**Kick-off: four-axis palletizing robot arm, 180 kg**

Packaging plants ask us for a floor-mounted robot arm that stacks cases, sacks and whole layers onto pallets all day, three shifts. We plan 400 a year.

**Work**
- Payload 180 kg, gripper included, plus up to 50 kg of the user's hoses and valves on the arm. Layers measure up to 1,200 x 1,000 mm.
- Reach 3,200 mm from the turning axis to the middle of the tool flange.
- Pallets stand 1,400 to 2,400 mm from the turning axis. There the flange must work from 300 to 1,800 mm above the floor.
- It must serve pallets all round, with no dead sector, and swing at 90 degrees a second or more.
- The load must hang level in every position, also when the power is cut.
- Repeatability ±0.5 mm.

**Site**
- Nothing may rise above 3,200 mm.
- The arm weighs no more than 1,400 kg, for the lift trucks on site.
- The halls are indoors and full of cardboard dust. Gear oil must not drip on the goods.
- If the control fails, mechanical stops must hold the main axes against full drive torque.

**What it mates with**
- Floor frame: eight M24 bolts and three 20 mm pins, all on a 784 mm circle. The bolts stand 12 degrees either side of 58, 122, 238 and 302 degrees from the front, the pins at 0, 122 and 238.
- Grippers: ISO 9409-1-160-6-M10.
- Our present cabinet: one 24-pole power connector and one 17-pole M23 data connector, at the rear of the foot.

**Means**
We have machining, sheet metal, welding, grinding, painting and assembly in house. Outside we use iron, steel and light-metal foundries, forges, plastics moulders, extruders, spring makers, and the usual suppliers of drives, bearings and electronics.

# The design

**Getting 180 kg out to 3,200 mm under a low ceiling**

1. **A jointed arm on a turning column.** A gantry with a rigid mast loses on height. Its beam must clear the flange at 1,800 mm, and 1,500 mm of stroke above that makes 3,300 mm before any guide length; the limit is 3,200. The arm adds up as 350 + 1,250 + 1,350 + 250 = 3,200 mm. The pallet zone needs the link arm from 26° behind upright to 48° forward, and the forearm from 7° above level to 79° below. The highest point, the wrist's lever with the link arm upright and the forearm fully raised, is at about 2,850 mm.

2. **Two parallelograms keep the flange level.** The alternative is a driven pitch axis. It would hold 230 kg (payload and about 50 kg of wrist) x 9.81 x 0.25 m = 564 N m all the time, more than the 410 N m of the drive that turns the flange, and it would stay level only as long as its control and brake work. Rods do it by geometry. The wrist then only shifts and never tips, so the payload loads the elbow with a 1.35 m lever.

3. **Stay away from the flat positions.** A parallelogram loses its hold when its sides line up.
   - The upper one has 510 mm levers at 40° above level, so it lies flat with the forearm at +40° and -140°. The controller keeps the forearm between +19° and -113°, and buffers on the bell crank stop it at +20° and -114°. With the load at rest and centred under the flange, the rod carries at most 564 / (0.51 x sin 20°) = 3.2 kN.
   - The lower one has 500 mm levers and comes within 19° of flat with the link arm 39° back: 564 / (0.5 x sin 19°) = 3.5 kN.

**Holding the arm up**

4. **A spring counterbalance at the shoulder.** Stretched out, the arm needs an estimated 9,370 N m at A2; the payload alone gives 180 x 9.81 x 2.6 = 4,590. The drive is rated at 4,800.
   - Two nested springs of about 64 and 41 N/mm are pressed 315 and 326 mm with the arm level. They pull with about 33.5 kN on a 177 mm lever: 5.9 kN m.
   - A2's need peaks with the link arm near 40° forward. Springs 20 mm shorter would leave it about 4,910 N m there, more than its rating. These pull 20 x 105 = 2,100 N harder on a 143 mm lever, which leaves 4,910 - 300 = 4,610.
   - The pull falls to about 12 kN with the arm upright, where the lever vanishes and no help is needed.
   - A counterweight on a 1 m lever would need 600 kg in place of the 185 kg spring unit, for about 1,650 kg in all. The limit is 1,400.

5. **Drives.** Each axis has a servo motor with a brake and a cycloidal reducer, whose two main bearings are also the joint's bearings. At 2,850 mm, 0.5 mm is only 0.6 arc minute, so ordinary gear play is out of the question.

| Axis | Needs | Rated / peak, N m |
|---|---|---|
| A1, turn | about 3,300 kg m² to swing (estimate) | 3,100 / 7,800 |
| A2, shoulder | 4,610 N m at worst (estimate) | 4,800 / 12,000 |
| A3, elbow | 3,450 N m (estimate) | 4,800 / 12,000 |
| A6, flange | 37 kg m² for a full layer | 410 / 1,030 |

   A2 is limited by its motor: 24 N m x 236 x 0.85 = 4,814. Its brake holds 36 x 236 = 8,500 N m.

**Stopping a drive that runs away**

6. **A trailing stop on A1.** A fixed stop takes its own width out of the circle, which would leave a dead sector. A swinging stop on the column, struck by a fin on the base, allows ±185°.

7. **Steel pins with polyurethane buffers.** From the drives alone, the elbow's lower stop takes the most force, 12,000 N m / 0.22 m = 54.5 kN. Its 30 mm pin with a 9 mm bore sees 54.5 kN x 29 mm / 2,630 mm³ = 600 MPa. The shoulder's pins bend more, as their load sits further out: 12,000 N m / 0.25 m = 48 kN, and 48 kN x 36 mm / 2,630 mm³ = 660 MPa. Hardened 42CrMo4 yields at about 750.

**Weight where it stands, lightness where it swings**

8. **Ductile iron for base, column, brackets and barrel.** The mass limit allows it there. The column's walls are mostly 14 mm.

9. **Cast aluminium A356 for the moving links, bar the rear rod.**
   - The link arm is a ribbed shell, open toward the column, with 13 mm walls and 10 mm ribs.
   - The forearm is hollow with 8 mm walls. Halfway out, payload and wrist bend it with only about 9 MPa, so stiffness and casting set the wall. A carbon tube would be lighter, but every seat would have to be bonded in, and we lay no fibre. Two cast pads on its back, some 500 mm out from the elbow, take the user's hoses and valves on four M8 threads, as straps could slip and drop a valve.

10. **A bowed rear rod.** With the link arm level, a straight rod's lower edge would lie at 967 mm, and the column's bell rises to about 985. The bow passes over it. The price is bending: with A3 stalled on a stop, the rod carries 12,000 / (0.5 x sin 19°) = 74 kN on an offset of 162 mm, about 120 MPa, and 140 at the motor's full torque. If the link arm has run back onto its own buffer, at 42°, only 16° are left and the rod sees 140 x sin 19° / sin 16° = 165 MPa. The load's weight pulls the forearm away from both buffers, but its 564 N m of tilt can make that 165 x 14,564 / 14,000 = 172. A356 yields at 170 or so, so this rod is cast in ductile iron, which yields at about 250. It weighs 53 kg, 33 more than in aluminium.

11. **A straight upper rod.** A 65 x 5 mm tube buckles at about 160 kN and carries 3.2. Its cast eyes are bonded in.

12. **One pivot for all four rod ends.** Each has a sealed 40 x 80 x 45 mm taper roller unit, a turned pin and a cap.

**Leads through four moving joints**

13. The harness runs from the connector box over the base's deck, down a slot, and up through A1's hollow centre in a 98 mm guard tube. From the column, a 52 mm hose loops to the link arm and over the elbow. Its bends are laid out for 160 mm, about three diameters, but tighten to roughly 110 at the elbow, so its life is to be tested. A second hose takes the resolver leads of A2, A3 and A6 round the column's foot. The A6 leads go on under two straps.

**Making, at 400 a year**
- Sand casting, then milling of the seats only: base, column, brackets, links, wrist, barrel. Volumes are too low for dies of this size. Castings carry 3 mm for machining.
- Turning: pins, caps, motor plates, tool flange, guard tube.
- Laser and press brake: connector box, resolver box, hose brackets, straps.
- Thermoforming: the two shroud halves.
- Bought: motors, reducers, bearings, seals, buffers, connectors, hoses. The springs are coiled to our sizes.

**Assembly**
1. Fit the A1 reducer and stops to the column, then screw on the base from below.
2. Close the shroud halves from front and rear. Fit the A1 motor and A2 reducer.
3. Close the spring pack in a press, with a distance piece that holds the rod out. Hang the barrel on its trunnions.
4. Screw on the link arm and pin the spring rod. Fit the A2 motor and the rod bracket.
5. Build the elbow on a bench, with crank, upper rod and motor. Screw it to the arm's head and pin the rear rod.
6. Build the wrist and pin it on. Fit hoses, boxes and leads, then fill with oil.

For service, each reducer has a filler, and the motors come off without opening the joint bearings. Their brakes go with them, so before release link arm and forearm each need a locking pin, for 4,610 and 3,450 N m, or they fall.

**Check against the brief**
- Payload 180 kg and 50 kg on the arm: to be tested. A2 is estimated at 4,610 of 4,800 N m, a margin of only 4%, and stronger elbow pins will draw on it. Friction in the pivots and the springs' tolerance are not in it either, so before release A2's need must be worked out from weighed parts, this friction and the weakest springs allowed. Above 4,800 it takes stronger springs or a larger drive. The 50 kg is screwed to the forearm's two pads.
- Reach: met, 3,200 mm. Pallet zone: met, as the link arm goes from 39° back to 90° forward and the forearm from 19° above level to 113° below.
- All round: met, 370°. Swing: 105°/s by rating; acceleration under load to be tested.
- Level load: met by geometry, also with the power off; the error from play is to be tested.
- Repeatability: to be tested.
- Three shifts: not shown. The motors' heating and the life of reducers, bearings, springs and seals are still to be worked out for a full stacking cycle.
- Height: met, about 2,850 mm. Mass: met, about 1,235 kg.
- Dust and oil: every oil room has lip seals and O-rings; to be tested.
- Stops: against the peak torques in the table, and with the load on the buffers, the shoulder's and elbow's pins hold by calculation. The motors could push harder, 70 N m x 236 x 0.85 = 14,000 N m at A2, so the amplifiers are set to those peaks. Once a shoulder or elbow buffer is squeezed by 3 mm, the pin's head takes load 53 mm out, and the pin may bend. At the shoulder's forward stop the weight of a full load adds about 3.4 kN m, which takes the pin to some 845 MPa, so it may bend; to be tested. The link arm's cast lug then sees 62 kN x 27 mm / 9,170 mm³ = 183 MPa, more than the 170 or so at which A356 yields. The mouths of the seats may also yield in a full stall, so seats and pins are inspected after a crash. That misses the brief, and the amplifiers' limit may fail with the control. The sums also leave out the blow of the moving arm. Before release, pins, lugs and seats must be made strong enough for that blow, the motors' full 14,000 N m and the weight of the load together, and the rear rod must be checked against them. A1's trailing stop, its pins and the base's fin have no sum yet; they must be sized for the blow and for 70 x 185 x 0.85 = 11,000 N m.
- Floor, flange and cabinet connections: met, with eight M24 bolt holes and three 20 mm pin holes on 784 mm, six M10 threads on 160 mm, and a 24-pole power socket and a 17-pole M23 data socket at the rear of the foot.

Other trade-offs: the A1 motor stands under the rod bracket, which may have to come off to change it. That frees the rear rod and the wrist can tip, so before release a third locking pin is needed, to hold the bell crank to the forearm. The harness twists by 185° each way in a short run through A1, so its life needs a test. These changes needed before release are not in the model yet: it still has the weaker pins, lugs and seats, and it lacks all three locking pins.

design.py (build123d, millimetres) builds the pieces and their assembly, and ends with product, the parts list, where each made piece names the folder of its shop programs. Its other words: bodies: what moves as one, the first standing still; joins: how the copies of a body hold; joints: a tree, each at 0 in the pose drawn; stops: copies that meet at the end of a range; loops: pins that close a linkage; couples: gears, screws, belts and cables; followers: pushed along until they touch; springs: their two ends; cables: drawn only; order: each copy with the way it comes from, and how far; show: about six seconds of the product at work; stands: false if it is held, hung or bolted down; mounted: what a wall, door or bench holds; pushed: stays until it is moved on; yearly: how many are made in a year; spec: the ratings, loads, sizes and flows of such a product; drives: what moves each axis; tools: tool points with their payload. Part 1 of 5:

FILE: design.py
"""Four-axis palletizing robot: 180 kg payload, 3200 mm reach, levelled by two parallelograms."""

import math
from bisect import bisect
from collections import namedtuple
from functools import cache
from itertools import accumulate

from build123d import *


UP, DOWN, LEFT, RIGHT, FRONT, REAR = (0, 0, 1), (0, 0, -1), (0, 1, 0), (0, -1, 0), (1, 0, 0), (-1, 0, 0)
STANDING = (Align.CENTER, Align.CENTER, Align.MIN)
ORIGIN = (0, 0)


def polar(r, angle, centre=ORIGIN):
    return (centre[0] + r * math.cos(math.radians(angle)), centre[1] + r * math.sin(math.radians(angle)))


def circle(d, count, first=0, centre=ORIGIN):
    return [polar(d / 2, first + 360 * k / count, centre) for k in range(count)]


def at_y(point, y):
    return (point[0], y, point[1])


def at_z(point, z):
    return (point[0], point[1], z)


def on_y(points, y):
    return [at_y(p, y) for p in points]


def on_z(points, z):
    return [at_z(p, z) for p in points]


# ---------------------------------------------------------------- axes and pose
SHOULDER = (350, 750)  # A2, out and up from the foot of A1
ARM_LENGTH, FOREARM_LENGTH = 1250, 1350
WRIST_OUT, WRIST_DROP = 250, 245
REAR_LEVER = polar(500, 148)  # short side of the lower parallelogram
UPPER_LEVER = polar(510, 40)  # short side of the upper parallelogram
REAR_ROD_Y, UPPER_ROD_Y = 130, 160
TURN, LEAN, RISE = 68, 20.5, 16  # A1 from the base's front, link arm behind upright, forearm above level
A1_RANGE, A2_RANGE, A3_RANGE, A6_RANGE = (-185, 185), (-39, 90), (-109, 71), (-270, 270)
LOWEST_RISE, HIGHEST_RISE = -113, 19  # the controller's limits on A2 + A3, as the forearm's angle above level; the upper parallelogram lies flat at -140 and 40
STOP_RISES = (LOWEST_RISE - 1, HIGHEST_RISE + 1)  # the forearm meets the bell crank's buffers
ELBOW = polar(ARM_LENGTH, 90 + LEAN, SHOULDER)
WRIST_PIVOT = polar(FOREARM_LENGTH, RISE, ELBOW)
ROD_FOOT = (SHOULDER[0] + REAR_LEVER[0], SHOULDER[1] + REAR_LEVER[1])

# ---------------------------------------------------------------- shop sizes
STOCK = 3  # left on castings for machining
LEAD_IN = 1  # chamfer at seats and spigots
PLAY = 0.05  # taken off a shaft that slips into its bore
SEAT_PLAY = 0.2  # of large seats whose rings are clamped by their faces
PRESS = 0.08  # added to a bush that is pressed in
GRIP = 0.2  # left under a cap or plate, so that its screws clamp the bearing's ring
CORD, GLAND_DEPTH, GLAND_WIDTH = 3, 2.4, 4  # O-rings, squeezed by a fifth
PLUG_SEAT = 22  # spot face of an oil plug
CUTTER_R = 10
PITCH = {3: 0.5, 4: 0.7, 5: 0.8, 6: 1, 8: 1.25, 10: 1.5, 12: 1.75, 14: 1.5, 16: 2, 20: 2.5, 24: 3}  # M14 is fine, for oil plugs
TAP_DRILL = {3: 2.5, 4: 3.3, 5: 4.2, 6: 5, 8: 6.8, 10: 8.5, 12: 10.2, 14: 12.5, 16: 14, 20: 17.5, 24: 21}
CLEARANCE = {3: 3.4, 4: 4.5, 5: 5.5, 6: 6.6, 8: 9, 10: 11, 12: 13.5, 16: 17.5, 24: 26}
HEAD = {3: 5.5, 4: 7, 5: 8.5, 6: 10, 8: 13, 10: 16, 12: 18, 16: 24}  # ISO 4762
DOWEL_D, DOWEL_LENGTH = 10, 24  # ISO 2338
DIAMOND_HEAD, DIAMOND_LAND, DIAMOND_WAIST = 9.96, 1.6, 7  # of the relieved pin that clocks a piece which a dowel or spigot centres
LOCK_WASHERS = {4: (4.3, 7, 0.5), 6: (6.4, 10, 0.7), 8: (8.4, 13, 0.8)}  # ribbed safety washers, type S: bore, outside, thickness

# ---------------------------------------------------------------- motors and reducers, inside
Motor = namedtuple("Motor", "square corner flange body length pilot screw_circle screw shaft shaft_length key sleeve seal plug plug_way")
MAIN_MOTOR = Motor(192, 250, 14, 180, 262, 180, 215, 12, 38, 80, 10, 55, 80, 40, -1)
WRIST_MOTOR = Motor(126, 160, 10, 112, 170, 110, 130, 8, 24, 50, 8, 36, 52, 23, 1)
PILOT_DEPTH, SEAL_WIDTH, GEAR_FLOOR, SIGNAL_PLUG, PLUG_LENGTH, PLUG_THREAD = 5, 8, 8, 23, 50, 10
Reducer = namedtuple("Reducer", "out body bore length flange flange_from flange_to screw_circle screws screw hollow crank_r spur")
A1_REDUCER = Reducer(330, 380, 350, 148, 440, 85, 115, 410, 16, 12, 130, 108, 70)
A2_REDUCER = Reducer(256, 296, 274, 126, 460, 26, 66, 424, 24, 12, 64, 72.5, 89)
A3_REDUCER = Reducer(256, 290, 274, 126, 336, 21, 56, 316, 24, 10, 64, 72.5, 89)
A6_REDUCER = Reducer(128, 164, 140, 80, 200, 53, 67, 182, 12, 8, 42, 41, 45)
CASE_FROM = 10  # the output stands so far out of the case
A1_GEAR_RATIO, A1_PINION_RATIO, MAIN_RATIO, A6_RATIO = 35.61, 5.2, 236, 81
A1_OUT_SPOTS = circle(250, 12, 15)
A2_OUT_SPOTS = [polar(r, post + a) for post in (0, 120, 240) for r, a in ((98, -17), (98, 0), (98, 17), (72, 0))]
A3_OUT_SPOTS = [polar(r, post + step * (k - (count - 1) / 2)) for post in (0, 120, 240) for r, count, step in ((116, 6, 11), (94, 5, 13)) for k in range(count)]
A6_OUT_SPOTS = circle(76, 6)
A1_DOWEL, MAIN_DOWEL, A6_DOWEL = (-125, 0), (-110, 0), (-55, 0)
A1_OUT_Z, MAIN_OUT_Y, A6_OUT_Z = 150, -126, -215
A1_MOTOR_ANGLE, A1_MOTOR_OFFSET, A1_MOTOR_Z = 120, 155, 424
A1_MOTOR_AT = polar(A1_MOTOR_OFFSET, A1_MOTOR_ANGLE)
CENTRE_WHEEL_D, CENTRE_WHEEL_Z, CENTRE_WHEEL_WIDTH, A1_PINION_D = 260, 305, 20, 49
A2_PLATE_D, A2_PLATE_PILOT, PLATE_THICK = 290, 240, 32
A2_PLATE_Y = MAIN_OUT_Y + A2_REDUCER.length
A2_PLATE_SPOTS, A2_PLUG_SPOTS = circle(268, 8, 22.5), circle(220, 2, 90)
A3_PLATE_D, A3_PLATE_PILOT, A3_PLATE_SPIGOT, A3_PLATE_Y = 250, 110, 10, 80
A3_PLATE_SPOTS, A3_PLATE_RING, A3_PLATE_RING_Z = circle(150, 8, 22.5), 105, -5  # an O-ring in the plate's spigot
A6_MOTOR_Z, A6_FILLER = -108, (WRIST_OUT - 74, 0)

# ---------------------------------------------------------------- base
BASE_R, BASE_RIM_Z, PEDESTAL_Z, PEDESTAL_UNDER, PEDESTAL_R = 430, 105, 155, 115, 188
BASE_FLARE = [(BASE_R, 28), (424, 68), (408, BASE_RIM_Z)]
BASE_DECK = [(399.8, BASE_RIM_Z), (395.8, 128), (372, 128), (192, 140)]
BASE_UNDERSIDE = [(150, PEDESTAL_UNDER - STOCK), (185, 117), (366, 106), (388, 85), (402, 30), (404, -STOCK)]
BASE_RIBS, BASE_RIB, BASE_RIB_Z = 8, 16, 45
ANCHOR_R, ANCHOR_Z, ANCHOR_POCKETS, ANCHOR_SPREAD = 392, 45, (58, 122, 238, 302), 12  # eight M24 floor bolts
ANCHOR_HOLE, ANCHOR_SEAT = 25, 46  # takes an ISO 7089 washer
POCKET_R, POCKET_WIDTH, FRONT_POCKET_WIDTH, FLOOR_PIN_D = 356, 220, 76, 20
CABLE_SLOT_X, CABLE_SLOT = -300, (120, 90)
BOX_LUG_X, BOX_LUG_Y, BOX_LUG_SCREWS = -436, 100, (45, 85)
FIN_ROWS = [(128, 266, 60, 110), (324, 255, 34, 28)]  # z, x, length, width of the fin that meets the trailing stop
GUARD_D, GUARD_BORE, GUARD_FLANGE, GUARD_FLANGE_THICK, GUARD_SPIGOT, GUARD_TOP = 110, 98, 142, 8, 14, 408
SHROUD_R, SHROUD_TOP, SHROUD_SLOPE, SHROUD_WALL, SHROUD_BEND, SHROUD_HOLE_R, SHROUD_GAP = 400, 298, 10, 5, 10, 352, 0.5
SHROUD_NOTCH_TOP, SHROUD_NOTCH_WIDTH, SHROUD_SCREW_Z = 210, 110, 117
SHROUD_SCREW_ANGLES = (-82, -24, 24, 82, 98, 150, 210, 262)  # the front half's, then the rear half's
SHROUD_SLEEVE_D, SHROUD_SLEEVE_HEAD = 7, (10, 1)  # headed steel sleeves take the screws' load off the plastic

# ---------------------------------------------------------------- column
DRUM_X, DRUM_R, DRUM_Z, DECK_Z, DECK, COLUMN_WALL = -18, 368, 310, 420, 16, 14
BRIM_R, BRIM, BRIM_FROM, BRIM_TO, BRIM_FLARE = 432, 16, -72, 135, (44, 62)
GEAR_HOUSE_R, GEAR_FLANGE_R, GEAR_FLANGE_THICK, DECK_BOSS_Z, DECK_RIB_Z = 206, 228, 35, 389, 335
GUARD_SEAL_D, GUARD_SEAL_WIDTH = 130, 12
BELL = (SHOULDER[0] + 6, SHOULDER[1] + 10)
INNER_WALL_Y, OUTER_WALL_Y, WALL_TOP, REAR_WALL_X = -57, 315, 690, -330
# y, the bell's radius, x of the foot, x of the rear wall, height of the saddle at x = 0
COLUMN_ROWS = [(INNER_WALL_Y, 245, 345, REAR_WALL_X, 858), (20, 240, 345, REAR_WALL_X, 830), (110, 228, 322, REAR_WALL_X, 795), (200, 212, 270, REAR_WALL_X, 770), (270, 199, 205, -325, 752), (OUTER_WALL_Y, 188, 125, -305, 745)]
TROUGH_X, TROUGH_Y = (-290, 160), (-35, 293)
BELL_MOUTH_R, BELL_MOUTH_TAIL = 162, ((205, 690), 68)
A2_FACE_Y = MAIN_OUT_Y + A2_REDUCER.flange_to
A2_RING_THICK = 30
HOSE_EYE, HOSE_EYE_R, HOSE_EYE_BORE, HOSE_EYE_Y = (197, 470), 52, 72, -118
FOOT_HOSE_INLET, FOOT_HOSE_INLET_WAY = (344, 138, 466), (-0.35, -0.9, 0.2)  # under the bell, along the hose
FORK_PAD_X, FORK_PAD_Z, FORK_PAD_Y = (-95, 65), (490, 640), 321
BRACKET_PAD_X, BRACKET_PAD_Z, LEG_SPREAD = (-300, -155), 700, 158
STRUT_PAD_X, STRUT_PAD_Z = 262, 985
SHELF_X, SHELF_Z, SHELF_UNDER, CRADLE_Z = (-402, -55), 435, 408, 385
SHELF_RIB = [(-60, SHELF_Z - 2), (-42, SHELF_Z - 2), (135, DRUM_Z + BRIM - 2), (135, DRUM_Z + 2), (85, DRUM_Z + 2), (-70, SHELF_UNDER + 2)]
BUFFER_D, BUFFER_LENGTH, BUFFER_R, BUFFER_ANGLES = 44, 50, 265, (158, 217)
STOP_PIN_D, STOP_PIN_SUNK, STOP_PIN_HEAD, STOP_PIN_SEAT, STOP_BOSS_R, STOP_BOSS_DEPTH = 30, 30, (38, 6), 38, 30, 56
DOG_X, DOG_Z, DOG_LENGTH, DOG_WIDTH, DOG_THICK, DOG_PIN = -333, 326, 105, 24, 19.5, 20  # trailing stop
DOG_SHOULDER = 20  # length of its screw's shoulder; the stop is ground on both faces to turn freely on it
DOG_SWING, DOG_REACH = 44, 79  # A1 meets the buffers at 187 degrees; they stand right behind the place that the fin strikes
DOG_BUFFERS = [polar((DOG_WIDTH + BUFFER_D) / 2, k * (DOG_SWING + 90), polar(DOG_REACH, k * DOG_SWING, (DOG_X, 0))) for k in (-1, 1)]
HOSE_CLIP_R, HOSE_CLIP_ANGLES, HOSE_CLIP_Z, HOSE_CLIP_HEIGHT, HOSE_CLIP_SUNK = 407, (70, 100), 340, 42, 3
A1_FILLER, A1_GAUGE, A2_GAUGE = (-122, -4), (-215, 32), polar(255, 172, SHOULDER)

# ---------------------------------------------------------------- rod bracket
ARCH = [(LEG_SPREAD, -198, 716), (LEG_SPREAD, -197, 785), (142, -172, 860), (88, -124, 910), (0, -95, 926)]  # half its spread, x, z
ARCH_SECTION, FOOT_THICK, FOOT_WIDTH = (72, 46), 22, 50
BRACKET_SCREWS_X, BRACKET_DOWEL_X, STRUT_SCREW_Y = (-284, -256), -198, 24

# ---------------------------------------------------------------- counterbalance
TRUNNION, BALANCER_Y = (-308, 610), -230
BALANCER_LUG = polar(183, 103)  # on the link arm
BARREL_X, BARREL_BORE, BARREL_SIDE_R, BARREL_RIB_R, BARREL_RIB = (-175, 360), 300, 160, 170, 11
BAND_X, BAND_WIDTH, BAND_RISE = 34, 18, 7
FRONT_CAP, REAR_CAP = 20, 10
TRUNNION_D, TRUNNION_SHOULDER, TRUNNION_BEARING_D, TRUNNION_BEARING_WIDTH = 45, 168, 68, 22  # NA 4909
EAR_Y = (-437, BALANCER_Y - TRUNNION_SHOULDER)
INNER_EAR_Y = BALANCER_Y + TRUNNION_SHOULDER
EAR_TOP, EAR_APEX = 688, (-353, -292)
EAR_OUTLINE = [(SHELF_X[0], SHELF_Z - STOCK), (SHELF_X[1], SHELF_Z - STOCK), (SHELF_X[1], SHELF_Z + 10), (-100, 477), (EAR_APEX[1], EAR_TOP + STOCK), (EAR_APEX[0], EAR_TOP + STOCK), (-388, 495), (SHELF_X[0], 473)]
EAR_SCREWS_X, EAR_DOWELS_X = (-378, -330, -185, -137), (-290, -225)
Spring = namedtuple("Spring", "outer wire coils free")
OUTER_SPRING, INNER_SPRING = Spring(288, 29, 6.5, 635), Spring(222, 23, 8.75, 640)  # at 47% of their strength with the link arm level
SPRING_ROD_D, SPRING_ROD_THREAD, SPRING_ROD_LENGTH, SPRING_EYE_LENGTH = 40, 24, 505, 95
SPRING_PLATE_D, SPRING_PLATE_THICK, SPRING_STEP, SPRING_GROOVE = 290, 11, 6, 5
SPRING_CUP, SPRING_HUB, SPRING_NUT_ROOM = 43, 30, 140  # the plate is cupped round its nut, for longer springs
BUSH_D, BUSH_LENGTH, BUSH_FLANGE = 50, 50, (60, 5)
BALANCER_HEAD_D, BALANCER_HEAD_THICK, BALANCER_GRIP = 66, 10, (50, 85)  # the heads bear so far outside and inside of the rod
SPACER_D, SPACER_WIDTH = 50, 8  # between the eye's bearing and the sleeve

# ---------------------------------------------------------------- link arm: x along it, z toward its rear edge
ARM_INNER_Y, ARM_OUTER_Y, ARM_WALL, ARM_RIB = -120, -300, 13, 10
# x, half width, height over the inner plane
ARM_ROWS = [(-135, 170, 40), (-85, 200, 100), (-30, 214, 160), (40, 214, 184), (150, 200, 186), (300, 178, 186), (600, 147, 181), (900, 127, 171), (1060, 126, 163), (1150, 130, 158), (1230, 136, 150)]
ARM_FULLNESS, ARM_CROWN = 4.5, 8
ARM_FACE = [(350, ARM_OUTER_Y), (600, -295), (900, -285), (1070, -274), (1160, -251), (1250, -223), (1410, -186)]
ARM_MOUTH = [(-75, 132), (-20, 70), (0, -20), (-14, -120), (-60, -188), (-140, -216)]
ARM_RIB_BAYS = (230, 420, 595, 755, 905, 1045)
HUB_R, HUB_Y, HUB_BOSS_R, HUB_BOSS_Y = 222, -145, 128, -172
HEAD_R, HEAD_RECESS_R, HEAD_FLOOR_Y, HEAD_RECESS_FROM = 150, 135, -165, 1072
LUG_R, STOP_LUG_R, STOP_LUG_Y = 55, (236, 258), (-160, -82)
STOP_LUGS = [(18, (-35, 15)), (227, (-15, 35))]  # angle, and from where to where across it
ARM_HOSE_WAY = [(0, -240, -45), (1100, -217, 0)]
HEAD_BRACKET_X = 1090

# ---------------------------------------------------------------- elbow and forearm: x along the forearm
ELBOW_R, ELBOW_Y, ELBOW_WALL, ELBOW_ROOM_R, FOREARM_WALL = 180, (MAIN_OUT_Y + A3_REDUCER.flange_to, 88), 12, 171, 8
# x, y from and to, z from and to
FOREARM_ROWS = [(0, -66, 84, -168, 172), (130, -67, 84, -138, 190), (270, -69, 79, -74, 192), (400, -68, 72, -34, 184), (600, -65, 66, -2, 154), (800, -62, 62, 2, 118), (1000, -59, 59, -12, 88), (1200, -56, 56, -36, 67), (1290, -53, 53, -47, 59), (1350, -48, 48, -52, 53)]
FOREARM_FULLNESS, TIP_R, TIP_HALF = 5, 58, 51
CORE_HOLES, CORE_HOLE_D = [(740, 66), (1180, 16)], 40  # plugged holes that hold the casting's core
STRAP_PADS, STRAP_PAD_Y = [(490, 92), (1115, 22)], (-69, -60)
FOREARM_BRACKET, FOREARM_BRACKET_Y, A3_GAUGE = (240, 118), -72, (225, -45)
VALVE_PADS, VALVE_PAD_WAY = [polar(k * 81, -8.8, (500, 176)) for k in (-1, 1)], at_y(polar(1, 81.2), 0)  # for the user's hoses and valves; both faces lie in one plane along the forearm's back
VALVE_PAD, VALVE_PAD_DEPTH, VALVE_SCREWS = (36, 96), 26, 70
CABLE_LUG, CABLE_LUG_Y, CABLE_LUG_BORE, CABLE_LUG_SLOT = polar(240, -68), (40, 70), 36, 16
ELBOW_LUG = [(polar(165, -80), 62), (polar(215, -84), 30)]  # root and tip of the rib on the hub that meets the lower buffer
BUFFER_WAY_Y, BUFFER_WAY_PLAY, BUFFER_WAY_SPAN, BUFFER_WAY_WALL = 30, 3, 20, 14  # the buffers run into cast seats in the forearm
CRANK_BEARING = (200, 260, 25)  # crossed roller bearing RB 20025
CRANK_BEARING_Y = A3_PLATE_Y - CRANK_BEARING[2]
BEARING_SHOULDERS = (222, 240)  # of its inner and outer ring
ADAPTER_FLANGE, ADAPTER_WALL, ADAPTER_CUP_Y = 28, 12, 6
CRANK_RING_THICK, CRANK_RING_SPOTS, CRANK_BOSS_D = 8, circle(278, 8, 22.5), 296

# ---------------------------------------------------------------- bell crank and rods
CRANK_R, CRANK_Y, CRANK_BORE, CRANK_WALL = 170, (94, 184), 264, 12
# x, y from and to, z from and to
CRANK_ROWS = [(-424, 106, 154, 220, 312), (-330, 106, 154, 176, 304), (-240, 100, 164, 108, 286), (-170, 97, 174, 22, 268), (-100, 96, 180, -90, 250), (0, 96, 182, -140, 236), (100, 96, 183, -100, 242), (170, 96, 188, -15, 264), (240, 95, 200, 88, 300), (320, 94, 219, 196, 346), (391, 94, 226, 280, 376)]
CRANK_WINDOWS = [[(-250, 190), (-75, 195), (-160, 150)], [(235, 185), (135, 155), (180, 95)]]  # for the core
ELBOW_STOPS = [(220, 150), (280, 54)]  # radius and angle of the lower and the upper stop's pin
ELBOW_STOP_Y, ELBOW_PIN_SUNK, ELBOW_PIN_SEAT = 91, 50, 48
EYE_R, EYE_HALF, FORK_GAP, FORK_HALF = 52, 28, 31, 70
REAR_ROD_BACK = [(0, 48), (200, 116), (400, 174), (625, 208)]  # half of it, to the middle
REAR_ROD_BELLY = [(0, -48), (150, 14), (300, 74), (450, 105), (625, 116)]
REAR_ROD_HALF, REAR_ROD_WEB, REAR_ROD_FLANGE, ROD_SLOT_DEPTH = 55, 20, 15, 185
UPPER_ROD_D, UPPER_ROD_WALL, ROD_EYE_LENGTH, ROD_SPIGOT = 65, 5, 110, 55
PIVOT_BEARING = (40, 80, 45)  # sealed double-row taper roller unit
CIRCLIP_GROOVE, CIRCLIP_THICK, CIRCLIP_BORE = 83.5, 2.5, 71  # DIN 472
PIVOT_BORE, PIVOT_CAP_THICK, PIN_REACH = 48, 7, 28
Pivot = namedtuple("Pivot", "ring cheek bore cap spots")
ROD_PIVOT = Pivot(PIVOT_BEARING[2] / 2, FORK_HALF, PIVOT_BORE, 90, circle(70, 4, 45))
WRIST_AXLE = Pivot(PIVOT_BEARING[2], 118, 56, 104, circle(84, 6))

# ---------------------------------------------------------------- wrist: from its pivot
WRIST_FLANGE_Z = A6_OUT_Z + A6_REDUCER.flange_to
# z, x from and to, half width, fullness in front and behind
WRIST_ROWS = [(-140, 155, 345, 95, 2, 2), (-115, 138, 346, 100, 2.1, 2.3), (-90, 104, 346, 105, 2.3, 2.8), (-65, 50, 346, 108, 2.5, 4), (-35, -25, 348, 110, 2.7, 5.5), (10, -60, 358, 112, 3, 6), (55, -60, 384, 112, 3.2, 6), (110, -60, 396, 112, 3.4, 6)]
WRIST_WALL, WRIST_GAP, WRIST_BOSS_R = 10, 64, 57
WRIST_RIM = [(10, 54), (410, 100)]
WRIST_WINDOW, WRIST_WINDOW_SIZE = (192, -2), (158, 78)
FRAME_Y = (88, 120)
FRAME_BACK = [(-40, 36), (35, 125), (140, 236), (265, 322), (368, 376)]
FRAME_FRONT = [(442, 320), (424, 175), (372, 95), (330, -20), (250, -70), (20, -50)]
FRAME_WINDOW = [(62, 40), (105, -12), (246, -22), (330, 245), (262, 232)]
FRAME_GROOVE, FRAME_POCKET = [(72, 120), (175, 222), (312, 304)], [(348, 250), (398, 262), (392, 170), (330, 130)]
FRAME_BRIDGE = [(372, 262), (438, 285), (422, 180), (385, 165)]
A6_GAUGE_LUG = (WRIST_OUT + 106, -112)
FLANGE_D, FLANGE_STEP, FLANGE_SKIRT = 200, (188, 6), 7
FLANGE_CIRCLE, FLANGE_SPOTS, FLANGE_PILOT = 160, circle(160, 6, 30), (100, 8)  # ISO 9409-1-160-6-M10

# ---------------------------------------------------------------- boxes, board, hoses
Case = namedtuple("Case", "span width depth")
SHEET, LIP, CLINCH_HOLE = 2, 18, 5.4
GASKET, GASKET_GAP = 6, 4  # foam between a lid's ends and its tray
CONNECTOR_BOX, CONNECTOR_BOX_Z, CONNECTOR_BOX_HOLE_Z = Case(210, 300, 110), 130, 168
RESOLVER_BOX, RESOLVER_BOX_AT, RESOLVER_BOX_SPOTS = Case(200, 200, 95), (-336, 120, 555), [(u * 62, v * 82) for u in (-1, 1) for v in (-1, 1)]
RESOLVER_BOX_HOLE, GROMMET_HOLE = -55, 60
BOARD, BOARD_THICK, BOARD_OFFSET, STANDOFF_HEIGHT = (150, 90), 1.6, 25, 12
BOARD_PLUGS, BOARD_PLUG_HEIGHT = [(k * 26, -33) for k in range(-2, 3)], 10  # data, then A1, A2, A3, A6
BOARD_SPOTS = [(u * 69, v * 39) for u in (-1, 1) for v in (-1, 1)]
X30_AT, X30_WINDOW, X30_SPOTS = (-55, 0), (35, 112), [(u * 16, v * 65) for u in (-1, 1) for v in (-1, 1)]  # Han 24 B bulkhead housing
X31_AT, X31_HOLE, X31_SPOTS = (60, 0), 20, circle(28, 4, 45)  # M23 flange socket
HOSE_D, FITTING_THREAD, FITTING_D, FITTING_LENGTH = 52, 63, 72, 24
BRACKET_SHEET, HOSE_BRACKET_WIDTH, HOSE_BRACKET_FOOT, HOSE_BRACKET_HEIGHT, HOSE_HEIGHT = 3, 112, 36, 94, 52
HOSE_BRACKET_SPOTS = [(25, side * 46) for side in (-1, 1)]
STRAP_SHEET, STRAP_LENGTH, STRAP_WIDTH, STRAP_SPAN, STRAP_HEIGHT, STRAP_SCREWS = 1.5, 78, 30, 30, 13, 60


# ================================================================ features that are machined
# at: a point of the finished face; way: its normal, toward the tool
Facing = namedtuple("Facing", "at way d inner rise", defaults=(0, STOCK + 1))
Pad = namedtuple("Pad", "at way length width rise", defaults=(STOCK + 1,))
Bore = namedtuple("Bore", "at way d depth cored fit", defaults=(0, False))
Spigot = namedtuple("Spigot", "at way d height outer")
Groove = namedtuple("Groove", "at way d width bore")
Holes = namedtuple("Holes", "spots way d depth thread thread_depth head head_depth reamed", defaults=(0, 0, 0, 0, False))


def tapped(spots, way, size, depth):
    return Holes(spots, way, TAP_DRILL[size], depth + 3 * PITCH[size], size, depth)


def drilled(spots, way, size, depth, head=0, head_depth=0):
    """Clearance holes; a head without a depth is a countersink."""
    return Holes(spots, way, CLEARANCE[size], depth + 1, head=head, head_depth=head_depth)


def dowel_holes(spots, way):
    return Holes(spots, way, DOWEL_D, DOWEL_LENGTH / 2 + 1, reamed=True)


def shifted(point, way, distance):
    return tuple(p + w * distance for p, w in zip(point, way))


def facing(at, way):
    """The plane at a point whose normal is way."""
    guide = Vector(LEFT if abs(way[0]) > 0.99 else FRONT)
    return Plane(at, x_dir=guide - Vector(way) * guide.dot(Vector(way)), z_dir=way)


def side(y):
    """Sketch plane for a side view, x and z; it extrudes toward -y."""
    return Plane.XZ.offset(-y)


def spun(profile):
    """The solid of revolution of a half section, given as (diameter, z)."""
    corners = [p for k, p in enumerate(profile) if p != profile[k - 1]]
    return Solid.revolve(Face(Wire.make_polygon([(d / 2, 0, z) for d, z in corners])), 360, Axis.Z)


def tube(outer, inner, z0, z1):
    return spun([(inner, z0), (outer, z0), (outer, z1), (inner, z1)])


def disc(centre, r, y0, y1, top_r=None):
    """A cylinder or cone along y about a point of the side view."""
    return facing(at_y(centre, 0), LEFT) * spun([(0, y0), (2 * r, y0), (2 * (top_r or r), y1), (0, y1)])


def post(centre, r, z0, z1):
    return Pos(*centre) * tube(2 * r, 0, z0, z1)


def block(xs, ys, zs):
    return Solid.make_box(xs[1] - xs[0], ys[1] - ys[0], zs[1] - zs[0], Plane((xs[0], ys[0], zs[0])))


def hole_profile(h):
    over, point = 0.5, h.d / 2 * math.tan(math.radians(20))
    mouth = [(h.thread or h.d, over)]
    if h.head:
        mouth = [(h.head, over), (h.head, -h.head_depth), (h.thread or h.d, -h.head_depth or (h.d - h.head) / 2)]
    thread = [(h.thread, -h.thread_depth), (h.d, -h.thread_depth)] if h.thread else []
    return [(0, over), *mouth, *thread, (h.d, -h.depth), (0, -h.depth - point)]


def removed(f):
    """The metal that one feature takes away."""
    if isinstance(f, Holes):
        cutter = spun(hole_profile(f))
        return [facing(p, f.way) * cutter for p in f.spots]
    if isinstance(f, Facing):
        cutter = tube(f.d, f.inner, 0, f.rise)
    elif isinstance(f, Pad):
        outline = Face.make_rect(f.length, f.width)
        cutter = Solid.extrude(outline.fillet_2d(CUTTER_R, outline.vertices()), (0, 0, f.rise))
    elif isinstance(f, Bore):
        lead = LEAD_IN * f.fit
        cutter = spun([(0, 0.5), (f.d + 2 * lead, 0.5), (f.d + 2 * lead, 0), (f.d, -lead), (f.d, -f.depth), (0, -f.depth)])
    elif isinstance(f, Spigot):
        cutter = spun([(f.d, 0), (f.outer, 0), (f.outer, f.height + STOCK + 1), (0, f.height + STOCK + 1), (0, f.height), (f.d - 2 * LEAD_IN, f.height), (f.d, f.height - LEAD_IN)])
    else:
        cutter = tube(f.d, 0, 0, f.width)
    return [facing(f.at, f.way) * cutter]


def machine(features):
    """Cuts faces, seats and holes from the part that is being built."""
    for f in features:
        if not isinstance(f, Holes):
            add(removed(f), mode=Mode.SUBTRACT)
    add([cutter for f in features if isinstance(f, Holes) for cutter in removed(f)], mode=Mode.SUBTRACT)


def motor_spots(motor, centre=ORIGIN, turned=0):
    return circle(motor.screw_circle, 4, 45 + turned, centre)


def case_spots(reducer, centre=ORIGIN, turned=0):
    return circle(reducer.screw_circle, reducer.screws, 180 / reducer.screws + turned, centre)


def moved(points, centre):
    return [(p[0] + centre[0], p[1] + centre[1]) for p in points]


def motor_seat(motor, centre, z, thickness, turned=0):
    """Pilot, shaft seal's seat, the way for the input gear and four threads, for a motor that stands upright."""
    return [
        Bore(at_z(centre, z), UP, motor.pilot, PILOT_DEPTH, fit=True),
        Bore(at_z(centre, z - PILOT_DEPTH), UP, motor.seal, SEAL_WIDTH + 1, fit=True),
        Bore(at_z(centre, z - PILOT_DEPTH - SEAL_WIDTH - 1), UP, motor.sleeve + 7, thickness - PILOT_DEPTH - SEAL_WIDTH),
        tapped(on_z(motor_spots(motor, centre, turned), z), UP, motor.screw, 2 * motor.screw - 2),
    ]


def stop_seats(spots, way, sunk=STOP_PIN_SUNK):
    """Face, bore and thread for each stop pin."""
    return [
        *[Facing(p, way, 2 * STOP_BOSS_R + 6) for p in spots],
        *[Bore(p, way, STOP_PIN_D, sunk, fit=True) for p in spots],
        tapped([shifted(p, way, -sunk) for p in spots], way, 8, 15),
    ]


def bearing_seat(centre, y, half, count=1):
    """An eye's faces, its seat from +y with a shoulder, and the circlip's groove."""
    _, outer, width = PIVOT_BEARING
    reach = count * width / 2
    return [
        Facing(at_y(centre, y + half), LEFT, 2 * EYE_R + 14),
        Facing(at_y(centre, y - half), RIGHT, 2 * EYE_R + 14),
        Bore(at_y(centre, y - half), RIGHT, outer - 10, half, outer - 16),
        Bore(at_y(centre, y + half), LEFT, outer, half + reach, outer - 16, True),
        Groove(at_y(centre, y + reach), LEFT, CIRCLIP_GROOVE, CIRCLIP_THICK + 0.15, outer),
    ]


def fork_seat(centre, y, pivot):
    """A fork's two cheeks, bored in line, with the threads for pin and cap."""
    ends = [(y + pivot.cheek, LEFT), (y - pivot.cheek, RIGHT)]
    return [
        *[Facing(at_y(centre, face), way, pivot.cap + 22) for face, way in ends],
        Bore(at_y(centre, y + pivot.cheek), LEFT, pivot.bore, 2 * pivot.cheek + 1, fit=True),
        *[tapped(on_y(moved(pivot.spots, centre), face), way, 6, 16) for face, way in ends],
    ]


# ================================================================ turned, bent and lofted shapes
def chamfered(profile, size=LEAD_IN):
    """A half section, (diameter, z) anticlockwise, with its outside corners broken."""
    corners, out = [Vector(d / 2, z) for d, z in profile], []
    for before, here, after in zip(corners[-1:] + corners[:-1], corners, corners[1:] + corners[:1]):
        come, go = here - before, after - here
        if here.X > 0 and come.normalized().cross(go.normalized()).Z > 0.99 and min(come.length, go.length) > 2.2 * size:
            out += [here - come.normalized() * size, here + go.normalized() * size]
        else:
            out.append(here)
    return [(round(2 * p.X, 3), round(p.Y, 3)) for p in out]


def half_section(profile):
    with BuildSketch(Plane.XZ) as section:
        with BuildLine():
            Polyline([(d / 2, z) for d, z in profile], close=True)
        make_face()
    return section.sketch


# path: the sheet's middle line in x and z; windows: (centre, normal, size along the path, size across), or (centre, normal, diameter)
Bent = namedtuple("Bent", "sheet width path windows")


def bent_section(b):
    with BuildSketch(side(b.width / 2)) as section:
        with BuildLine():
            FilletPolyline(b.path, radius=1.5 * b.sheet)
        trace(line_width=b.sheet)
    return section.sketch


def bent_part(b):
    with BuildPart() as part:
        extrude(bent_section(b), amount=b.width, dir=RIGHT)
        for at, way, *size in b.windows:
            with BuildSketch(facing(at, way)):
                Circle(size[0] / 2) if len(size) == 1 else RectangleRounded(*size, b.sheet)
            extrude(amount=1.1 * b.sheet, both=True, mode=Mode.SUBTRACT)
    return part.part


def section(x, y0, y1, z0, z1, above, below, mid):
    """A superellipse across x, widest at z = mid, where it is parted; both halves lean in from there by the draft."""
    y, half, edges = (y0 + y1) / 2, (y1 - y0) / 2, []
    for high, power in ((z1 - mid, above), (z0 - mid, below)):
        if abs(high) < 1e-6:
            edges.append(Edge.make_line((x, y1, mid), (x, y0, mid)))
            continue
        lean = math.tan(math.radians(1.5)) * abs(high)
        turns = [k * math.pi / 400 for k in range(401)]
        rise = [math.sin(t) ** (2 / power) if 0 < k < 400 else 0 for k, t in enumerate(turns)]
        fine = [Vector(x, y + (half - lean * r) * math.copysign(abs(math.cos(t)) ** (2 / power), math.cos(t)), mid + high * r) for t, r in zip(turns, rise)]
        run = [0, *accumulate((b - a).length for a, b in zip(fine, fine[1:]))]
        spots = [(bisect(run, s := run[-1] * k / 16) - 1, s) for k in range(1, 16)]
        points = [fine[0], *(fine[i] + (fine[i + 1] - fine[i]) * ((s - run[i]) / (run[i + 1] - run[i])) for i, s in spots), fine[-1]]
        ways = [Vector(0, -lean, way * high).normalized() * (run[-1] / 16) for way in (1, -1)]
        edges.append(Edge.make_spline(points, ways, parameters=list(range(17)), scale=False))
    return Wire(edges)


def even(rows, count=24):
    """Rows at even steps, on curves that pass through the given ones and never overshoot them."""
    steps = [math.hypot(b[0] - a[0], max(abs(v - u) for u, v in zip(a[1:5], b[1:5]))) for a, b in zip(rows, rows[1:])]
    rates = [[(v - u) / h for u, v in zip(a, b)] for a, b, h in zip(rows, rows[1:], steps)]
    slopes = [rates[0], *([2 * p * q / (p + q) if p * q > 0 else 0 for p, q in zip(a, b)] for a, b in zip(rates, rates[1:])), rates[-1]]
    out = []
    for i in range(count):
        s, k = i * sum(steps) / (count - 1), 0
        while k < len(steps) - 1 and s > steps[k]:
            s, k = s - steps[k], k + 1
        t, h = s / steps[k], steps[k]
        out.append([(1 + 2 * t) * (1 - t) ** 2 * a + t * (1 - t) ** 2 * h * p + t * t * (3 - 2 * t) * b + t * t * (t - 1) * h * q for a, b, p, q in zip(rows[k], rows[k + 1], slopes[k], slopes[k + 1])])
    return out


def body(rows, plane):
    """A smooth solid along the plane's x through rows (x, y0, y1, z0, z1, fullness above, fullness below, mid)."""
    return Solid.make_loft([plane * section(*row) for row in even(rows)])


def rounded(corners, radius, y):
    """A polygon of the side view with round corners."""
    with BuildSketch(side(y)) as outline:
        with BuildLine():
            Polyline(corners, close=True)
        make_face()
        fillet(outline.vertices(), radius)
    return outline.sketch


def belt(first, second, plane):
    """The outline round two circles, each (centre, radius)."""
    (a, ra), (b, rb) = first, second
    way, spread = math.degrees(math.atan2(b[1] - a[1], b[0] - a[0])), math.degrees(math.acos((ra - rb) / math.dist(a, b)))
    with BuildSketch(plane) as outline:
        with BuildLine():
            ThreePointArc(polar(ra, way + spread, a), polar(ra, way + 180, a), polar(ra, way - spread, a))
            Line(polar(ra, way - spread, a), polar(rb, way - spread, b))
            ThreePointArc(polar(rb, way - spread, b), polar(rb, way, b), polar(rb, way + spread, b))
            Line(polar(rb, way + spread, b), polar(ra, way + spread, a))
        make_face()
    return outline.sketch


# ================================================================ base
ANCHORS = [polar(ANCHOR_R, a + k * ANCHOR_SPREAD) for a in ANCHOR_POCKETS for k in (-1, 1)]
FLOOR_PINS = [polar(ANCHOR_R, a) for a in (0, *ANCHOR_POCKETS[1:3])]
BOX_LUG_SPOTS = [(BOX_LUG_X, k * BOX_LUG_Y, z) for k in (-1, 1) for z in BOX_LUG_SCREWS]
BASE_CUTS = [
    Facing((0, 0, 0), DOWN, 2 * BASE_R + 50, 2 * POCKET_R - 60),
    Facing((0, 0, PEDESTAL_UNDER), DOWN, 290, 210),
    Facing((0, 0, PEDESTAL_Z), UP, 2 * PEDESTAL_R + 8, 80),
    Bore((0, 0, PEDESTAL_Z), UP, A1_REDUCER.out + SEAT_PLAY, PEDESTAL_Z - A1_OUT_Z, 90, True),
    Bore((0, 0, A1_OUT_Z), UP, GUARD_FLANGE, GUARD_FLANGE_THICK, 90, True),
    dowel_holes([at_z(A1_DOWEL, A1_OUT_Z)], UP),
    *[Facing(p, UP, ANCHOR_SEAT) for p in on_z(ANCHORS, ANCHOR_Z)],
]
SHROUD_SCREW_WAYS = [at_z(polar(math.cos(math.radians(SHROUD_SLOPE)), a), math.sin(math.radians(SHROUD_SLOPE))) for a in SHROUD_SCREW_ANGLES]
SHROUD_SCREW_SPOTS = [at_z(polar(SHROUD_R - (SHROUD_SCREW_Z - BASE_RIM_Z) * math.tan(math.radians(SHROUD_SLOPE)), a), SHROUD_SCREW_Z) for a in SHROUD_SCREW_ANGLES]
BASE_JIG_HOLES = [
    Holes(on_z(A1_OUT_SPOTS, PEDESTAL_UNDER), DOWN, CLEARANCE[16], PEDESTAL_Z - PEDESTAL_UNDER),
    Holes(on_z(ANCHORS, 0), DOWN, ANCHOR_HOLE, ANCHOR_Z + STOCK + 1),
    Holes(on_z(FLOOR_PINS, 0), DOWN, FLOOR_PIN_D, ANCHOR_Z + STOCK + 2, reamed=True),
    tapped(BOX_LUG_SPOTS, REAR, 8, 16),
    *[tapped([p], way, 5, 12) for p, way in zip(SHROUD_SCREW_SPOTS, SHROUD_SCREW_WAYS)],
]


def base_outline(underside):
    with BuildSketch(Plane.XZ) as outline:
        with BuildLine():
            ThreePointArc(*BASE_FLARE)
            Polyline(BASE_FLARE[-1], *BASE_DECK, (PEDESTAL_R, PEDESTAL_Z + STOCK), *underside, (BASE_R + 1, -STOCK), BASE_FLARE[0])
        make_face()
    return outline.sketch


@cache
def base_casting():
    pockets = [(a, POCKET_WIDTH) for a in ANCHOR_POCKETS] + [(0, FRONT_POCKET_WIDTH)]
    with BuildPart() as room:
        with BuildSketch(Plane.XZ):
            with BuildLine():
                Polyline((0, PEDESTAL_UNDER - STOCK), *BASE_UNDERSIDE, (0, -STOCK), close=True)
            make_face()
        revolve(axis=Axis.Z)
        with BuildSketch(Plane.XY.offset(BASE_RIB_Z)):
            with PolarLocations(290, BASE_RIBS, 180 / BASE_RIBS):
                Rectangle(260, BASE_RIB - 4)
        extrude(amount=80, taper=-2, mode=Mode.SUBTRACT)
        for angle, width in pockets:  # bosses under the floor bolts
            with BuildSketch(Plane.XY.offset(-STOCK - 1)):
                with Locations(polar(POCKET_R + 48, angle)):
                    RectangleRounded(120, width + 24, 35, rotation=angle)
            extrude(amount=125, taper=-3, mode=Mode.SUBTRACT)
    with BuildPart() as base:
        revolve(base_outline([(0, PEDESTAL_Z + STOCK), (0, -STOCK)]), axis=Axis.Z)
        for k in (-1, 1):  # lugs for the connector box
            with BuildSketch(Plane.XY.offset(-STOCK)):
                with Locations((BOX_LUG_X + 25, k * BOX_LUG_Y)):
                    RectangleRounded(50, 44, 6)
            extrude(amount=BASE_RIM_Z)
        add(room.part, mode=Mode.SUBTRACT)
        for angle, width in pockets:
            with BuildSketch(Plane.XY.offset(ANCHOR_Z + STOCK)):
                with Locations(polar(POCKET_R + 60, angle)):
                    RectangleRounded(120, width, 26, rotation=angle)
            extrude(amount=95, taper=-2, mode=Mode.SUBTRACT)
        with BuildSketch(Plane.XY.offset(BASE_RIM_Z - 5)):
            Circle(GUARD_BORE / 2 + 1)
            with Locations((CABLE_SLOT_X, 0)):
                RectangleRounded(*CABLE_SLOT, 30)
        extrude(amount=65, taper=2, mode=Mode.SUBTRACT)
        for z, x, length, width in FIN_ROWS:
            with BuildSketch(Plane.XY.offset(z)):
                with Locations((x, 0)):
                    RectangleRounded(length, width, 10)
        loft()
    return base.part


@cache
def make_base():
    with BuildPart() as base:
        add(base_casting())
        machine(BASE_CUTS + BASE_JIG_HOLES)
    return base.part


def shroud_outline(out, foot=BASE_RIM_Z + SHROUD_GAP):
    """The cone that lies so far outside of the shroud's inner face."""
    slope = math.radians(SHROUD_SLOPE)
    radius = lambda z: SHROUD_R + out / math.cos(slope) - (z - BASE_RIM_Z) * math.tan(slope)
    with BuildSketch(Plane.XZ) as outline:
        Polygon((0, foot), (radius(foot), foot), (radius(SHROUD_TOP + out), SHROUD_TOP + out), (0, SHROUD_TOP + out), align=None)
        fillet(outline.vertices().group_by(Axis.Y)[-1].sort_by(Axis.X)[-1], SHROUD_BEND + out)
    return outline.sketch


SHROUD_NOTCH = Pad((8 - SHROUD_R, 0, SHROUD_NOTCH_TOP), DOWN, 50, SHROUD_NOTCH_WIDTH, SHROUD_NOTCH_TOP - BASE_RIM_Z + 1)
SHROUD_HOLES = [Holes([shifted(p, way, SHROUD_WALL)], way, SHROUD_SLEEVE_D, SHROUD_WALL + 1) for p, way in zip(SHROUD_SCREW_SPOTS, SHROUD_SCREW_WAYS)]


def shroud_half(way, features):
    """The halves come off sideways, with the column in place; their seams lie at the base's sides."""
    with BuildPart() as shroud:
        revolve(shroud_outline(SHROUD_WALL), axis=Axis.Z)
        revolve(shroud_outline(0), axis=Axis.Z, mode=Mode.SUBTRACT)
        with BuildSketch():
            Circle(SHROUD_HOLE_R)
        extrude(amount=2 * SHROUD_TOP, mode=Mode.SUBTRACT)
        split(bisect_by=facing(shifted((0, 0, 0), way, SHROUD_GAP), way))
        machine(features)
    return shroud.part


@cache
def make_front_shroud():
    return shroud_half(FRONT, SHROUD_HOLES[:4])


@cache
def make_rear_shroud():
    return shroud_half(REAR, [SHROUD_NOTCH, *SHROUD_HOLES[4:]])


# ================================================================ column
A1_FLANGE_Z = A1_OUT_Z + A1_REDUCER.flange_to
EAR_MID_Y = sum(EAR_Y) / 2
LEG_YS = [REAR_ROD_Y + k * LEG_SPREAD for k in (-1, 1)]
BRACKET_SPOTS = [(x, y) for y in LEG_YS for x in BRACKET_SCREWS_X]
BRACKET_DOWELS = [(BRACKET_DOWEL_X, y) for y in LEG_YS]
STRUT_SPOTS = [(STRUT_PAD_X + 14, REAR_ROD_Y + k * STRUT_SCREW_Y) for k in (-1, 1)]
EAR_SPOTS, EAR_DOWELS = [(x, EAR_MID_Y) for x in EAR_SCREWS_X], [(x, EAR_MID_Y) for x in EAR_DOWELS_X]
BUFFER_SPOTS = [polar(BUFFER_R, a, SHOULDER) for a in BUFFER_ANGLES]
HOSE_CLIPS = [polar(HOSE_CLIP_R, a) for a in HOSE_CLIP_ANGLES]
RESOLVER_BOX_SCREWS = [(RESOLVER_BOX_AT[0], RESOLVER_BOX_AT[1] + u, RESOLVER_BOX_AT[2] + v) for u, v in RESOLVER_BOX_SPOTS]
RESOLVER_WINDOW = shifted(RESOLVER_BOX_AT, UP, RESOLVER_BOX_HOLE)

COLUMN_CUTS = [
    Facing((0, 0, A1_FLANGE_Z), DOWN, 2 * GEAR_FLANGE_R + 6, A1_REDUCER.body - 16),
    Bore((0, 0, A1_FLANGE_Z), DOWN, A1_REDUCER.body + SEAT_PLAY, GEAR_FLANGE_THICK + 1, A1_REDUCER.body - 2 * STOCK, True),
    tapped(on_z(case_spots(A1_REDUCER, turned=A1_MOTOR_ANGLE), A1_FLANGE_Z), DOWN, 12, 24),
    Facing((0, 0, DECK_BOSS_Z + STOCK), DOWN, GUARD_SEAL_D + 24, 90),
    Bore((0, 0, DECK_BOSS_Z + STOCK), DOWN, GUARD_SEAL_D, GUARD_SEAL_WIDTH, GUARD_D + 4, True),
    Facing((DOG_X, 0, DOG_Z), DOWN, 50),
    tapped([(DOG_X, 0, DOG_Z)], DOWN, 16, 24),
    *stop_seats(on_z(DOG_BUFFERS, DOG_Z), DOWN),
    drilled(on_z(EAR_SPOTS, SHELF_UNDER), DOWN, 12, SHELF_Z - SHELF_UNDER + STOCK, 22, 2),
    drilled(on_z(HOSE_CLIPS, DRUM_Z), DOWN, 8, HOSE_CLIP_Z + STOCK - DRUM_Z, 16, HOSE_CLIP_SUNK),
    *[Facing(at_z(p, HOSE_CLIP_Z), UP, 40, rise=8) for p in HOSE_CLIPS],
    Facing(at_z(A1_MOTOR_AT, A1_MOTOR_Z), UP, MAIN_MOTOR.corner + 8),
    *motor_seat(MAIN_MOTOR, A1_MOTOR_AT, A1_MOTOR_Z, A1_MOTOR_Z - DECK_BOSS_Z, A1_MOTOR_ANGLE),
    Holes([at_z(A1_FILLER, DECK_Z)], UP, TAP_DRILL[14], DECK + 8, 14, DECK + 3, PLUG_SEAT, 1),
    Holes([at_z(A1_GAUGE, DECK_Z)], UP, TAP_DRILL[10], DECK + 8, 10, DECK + 3, 18, 1),
    Pad((sum(SHELF_X) / 2, EAR_MID_Y, SHELF_Z), UP, SHELF_X[1] - SHELF_X[0] + 30, 60),
    Holes(on_z(EAR_DOWELS, SHELF_Z), UP, DOWEL_D, SHELF_Z - SHELF_UNDER + 1, reamed=True),
    *[Pad((sum(BRACKET_PAD_X) / 2, y, BRACKET_PAD_Z), UP, BRACKET_PAD_X[1] - BRACKET_PAD_X[0] + 12, FOOT_WIDTH + 22, 14) for y in LEG_YS],
    tapped(on_z(BRACKET_SPOTS, BRACKET_PAD_Z), UP, 12, 23),
    dowel_holes(on_z(BRACKET_DOWELS, BRACKET_PAD_Z), UP),
    Pad((STRUT_PAD_X, REAR_ROD_Y, STRUT_PAD_Z), UP, 80, 100),
    tapped(on_z(STRUT_SPOTS, STRUT_PAD_Z), UP, 12, 23),
    Facing(at_y(SHOULDER, A2_FACE_Y), RIGHT, A2_REDUCER.flange + 10, A2_REDUCER.body - 16),
    Bore(at_y(SHOULDER, A2_FACE_Y), RIGHT, A2_REDUCER.body + SEAT_PLAY, A2_RING_THICK + 1, A2_REDUCER.body - 2 * STOCK, True),
    tapped(on_y(case_spots(A2_REDUCER, SHOULDER), A2_FACE_Y), RIGHT, 12, 21),
    *stop_seats(on_y(BUFFER_SPOTS, A2_FACE_Y), RIGHT),
    Facing(at_y(A2_GAUGE, A2_FACE_Y), RIGHT, 54),
    tapped([at_y(A2_GAUGE, A2_FACE_Y)], RIGHT, 10, 14),
    Facing(at_y(TRUNNION, INNER_EAR_Y), RIGHT, 2 * EYE_R + 6),
    Bore(at_y(TRUNNION, INNER_EAR_Y), RIGHT, TRUNNION_BEARING_D, TRUNNION_BEARING_WIDTH, TRUNNION_BEARING_D - 8, True),
    *[Pad((x, FORK_PAD_Y, sum(FORK_PAD_Z) / 2), LEFT, 56, 210) for x in FORK_PAD_X],
    tapped([(x, FORK_PAD_Y, z) for x in FORK_PAD_X for z in FORK_PAD_Z], LEFT, 16, 20),
    *[Facing(p, REAR, 30) for p in RESOLVER_BOX_SCREWS],
    tapped(RESOLVER_BOX_SCREWS, REAR, 6, 12),
]


def column_section(y, r, foot, rear, saddle, wall):
    """The side view of the column's upper part at one y, so far inside of its skin."""
    floor, top = DECK_Z if wall else DECK_Z - 10, WALL_TOP - wall
    low, high, toe, knee = polar(r - wall, -40, BELL), polar(r - wall, 122, BELL), (foot - 1.3 * wall, floor), (BRACKET_PAD_X[1], top + 6)
    with BuildSketch(side(y)) as outline:
        with BuildLine():
            Spline(toe, low, tangents=[polar(1, 15 + foot / 7.5), polar(1, 50)])
            ThreePointArc(low, polar(r - wall, 45, BELL), high)
            Spline(high, (0, saddle - 1.2 * wall), knee, tangents=[polar(1, 212), polar(1, 180 + (saddle - WALL_TOP) / 4.5)])
            Polyline(knee, (rear + wall, top), (rear + wall, floor), toe)
        make_face()
    return outline.sketch
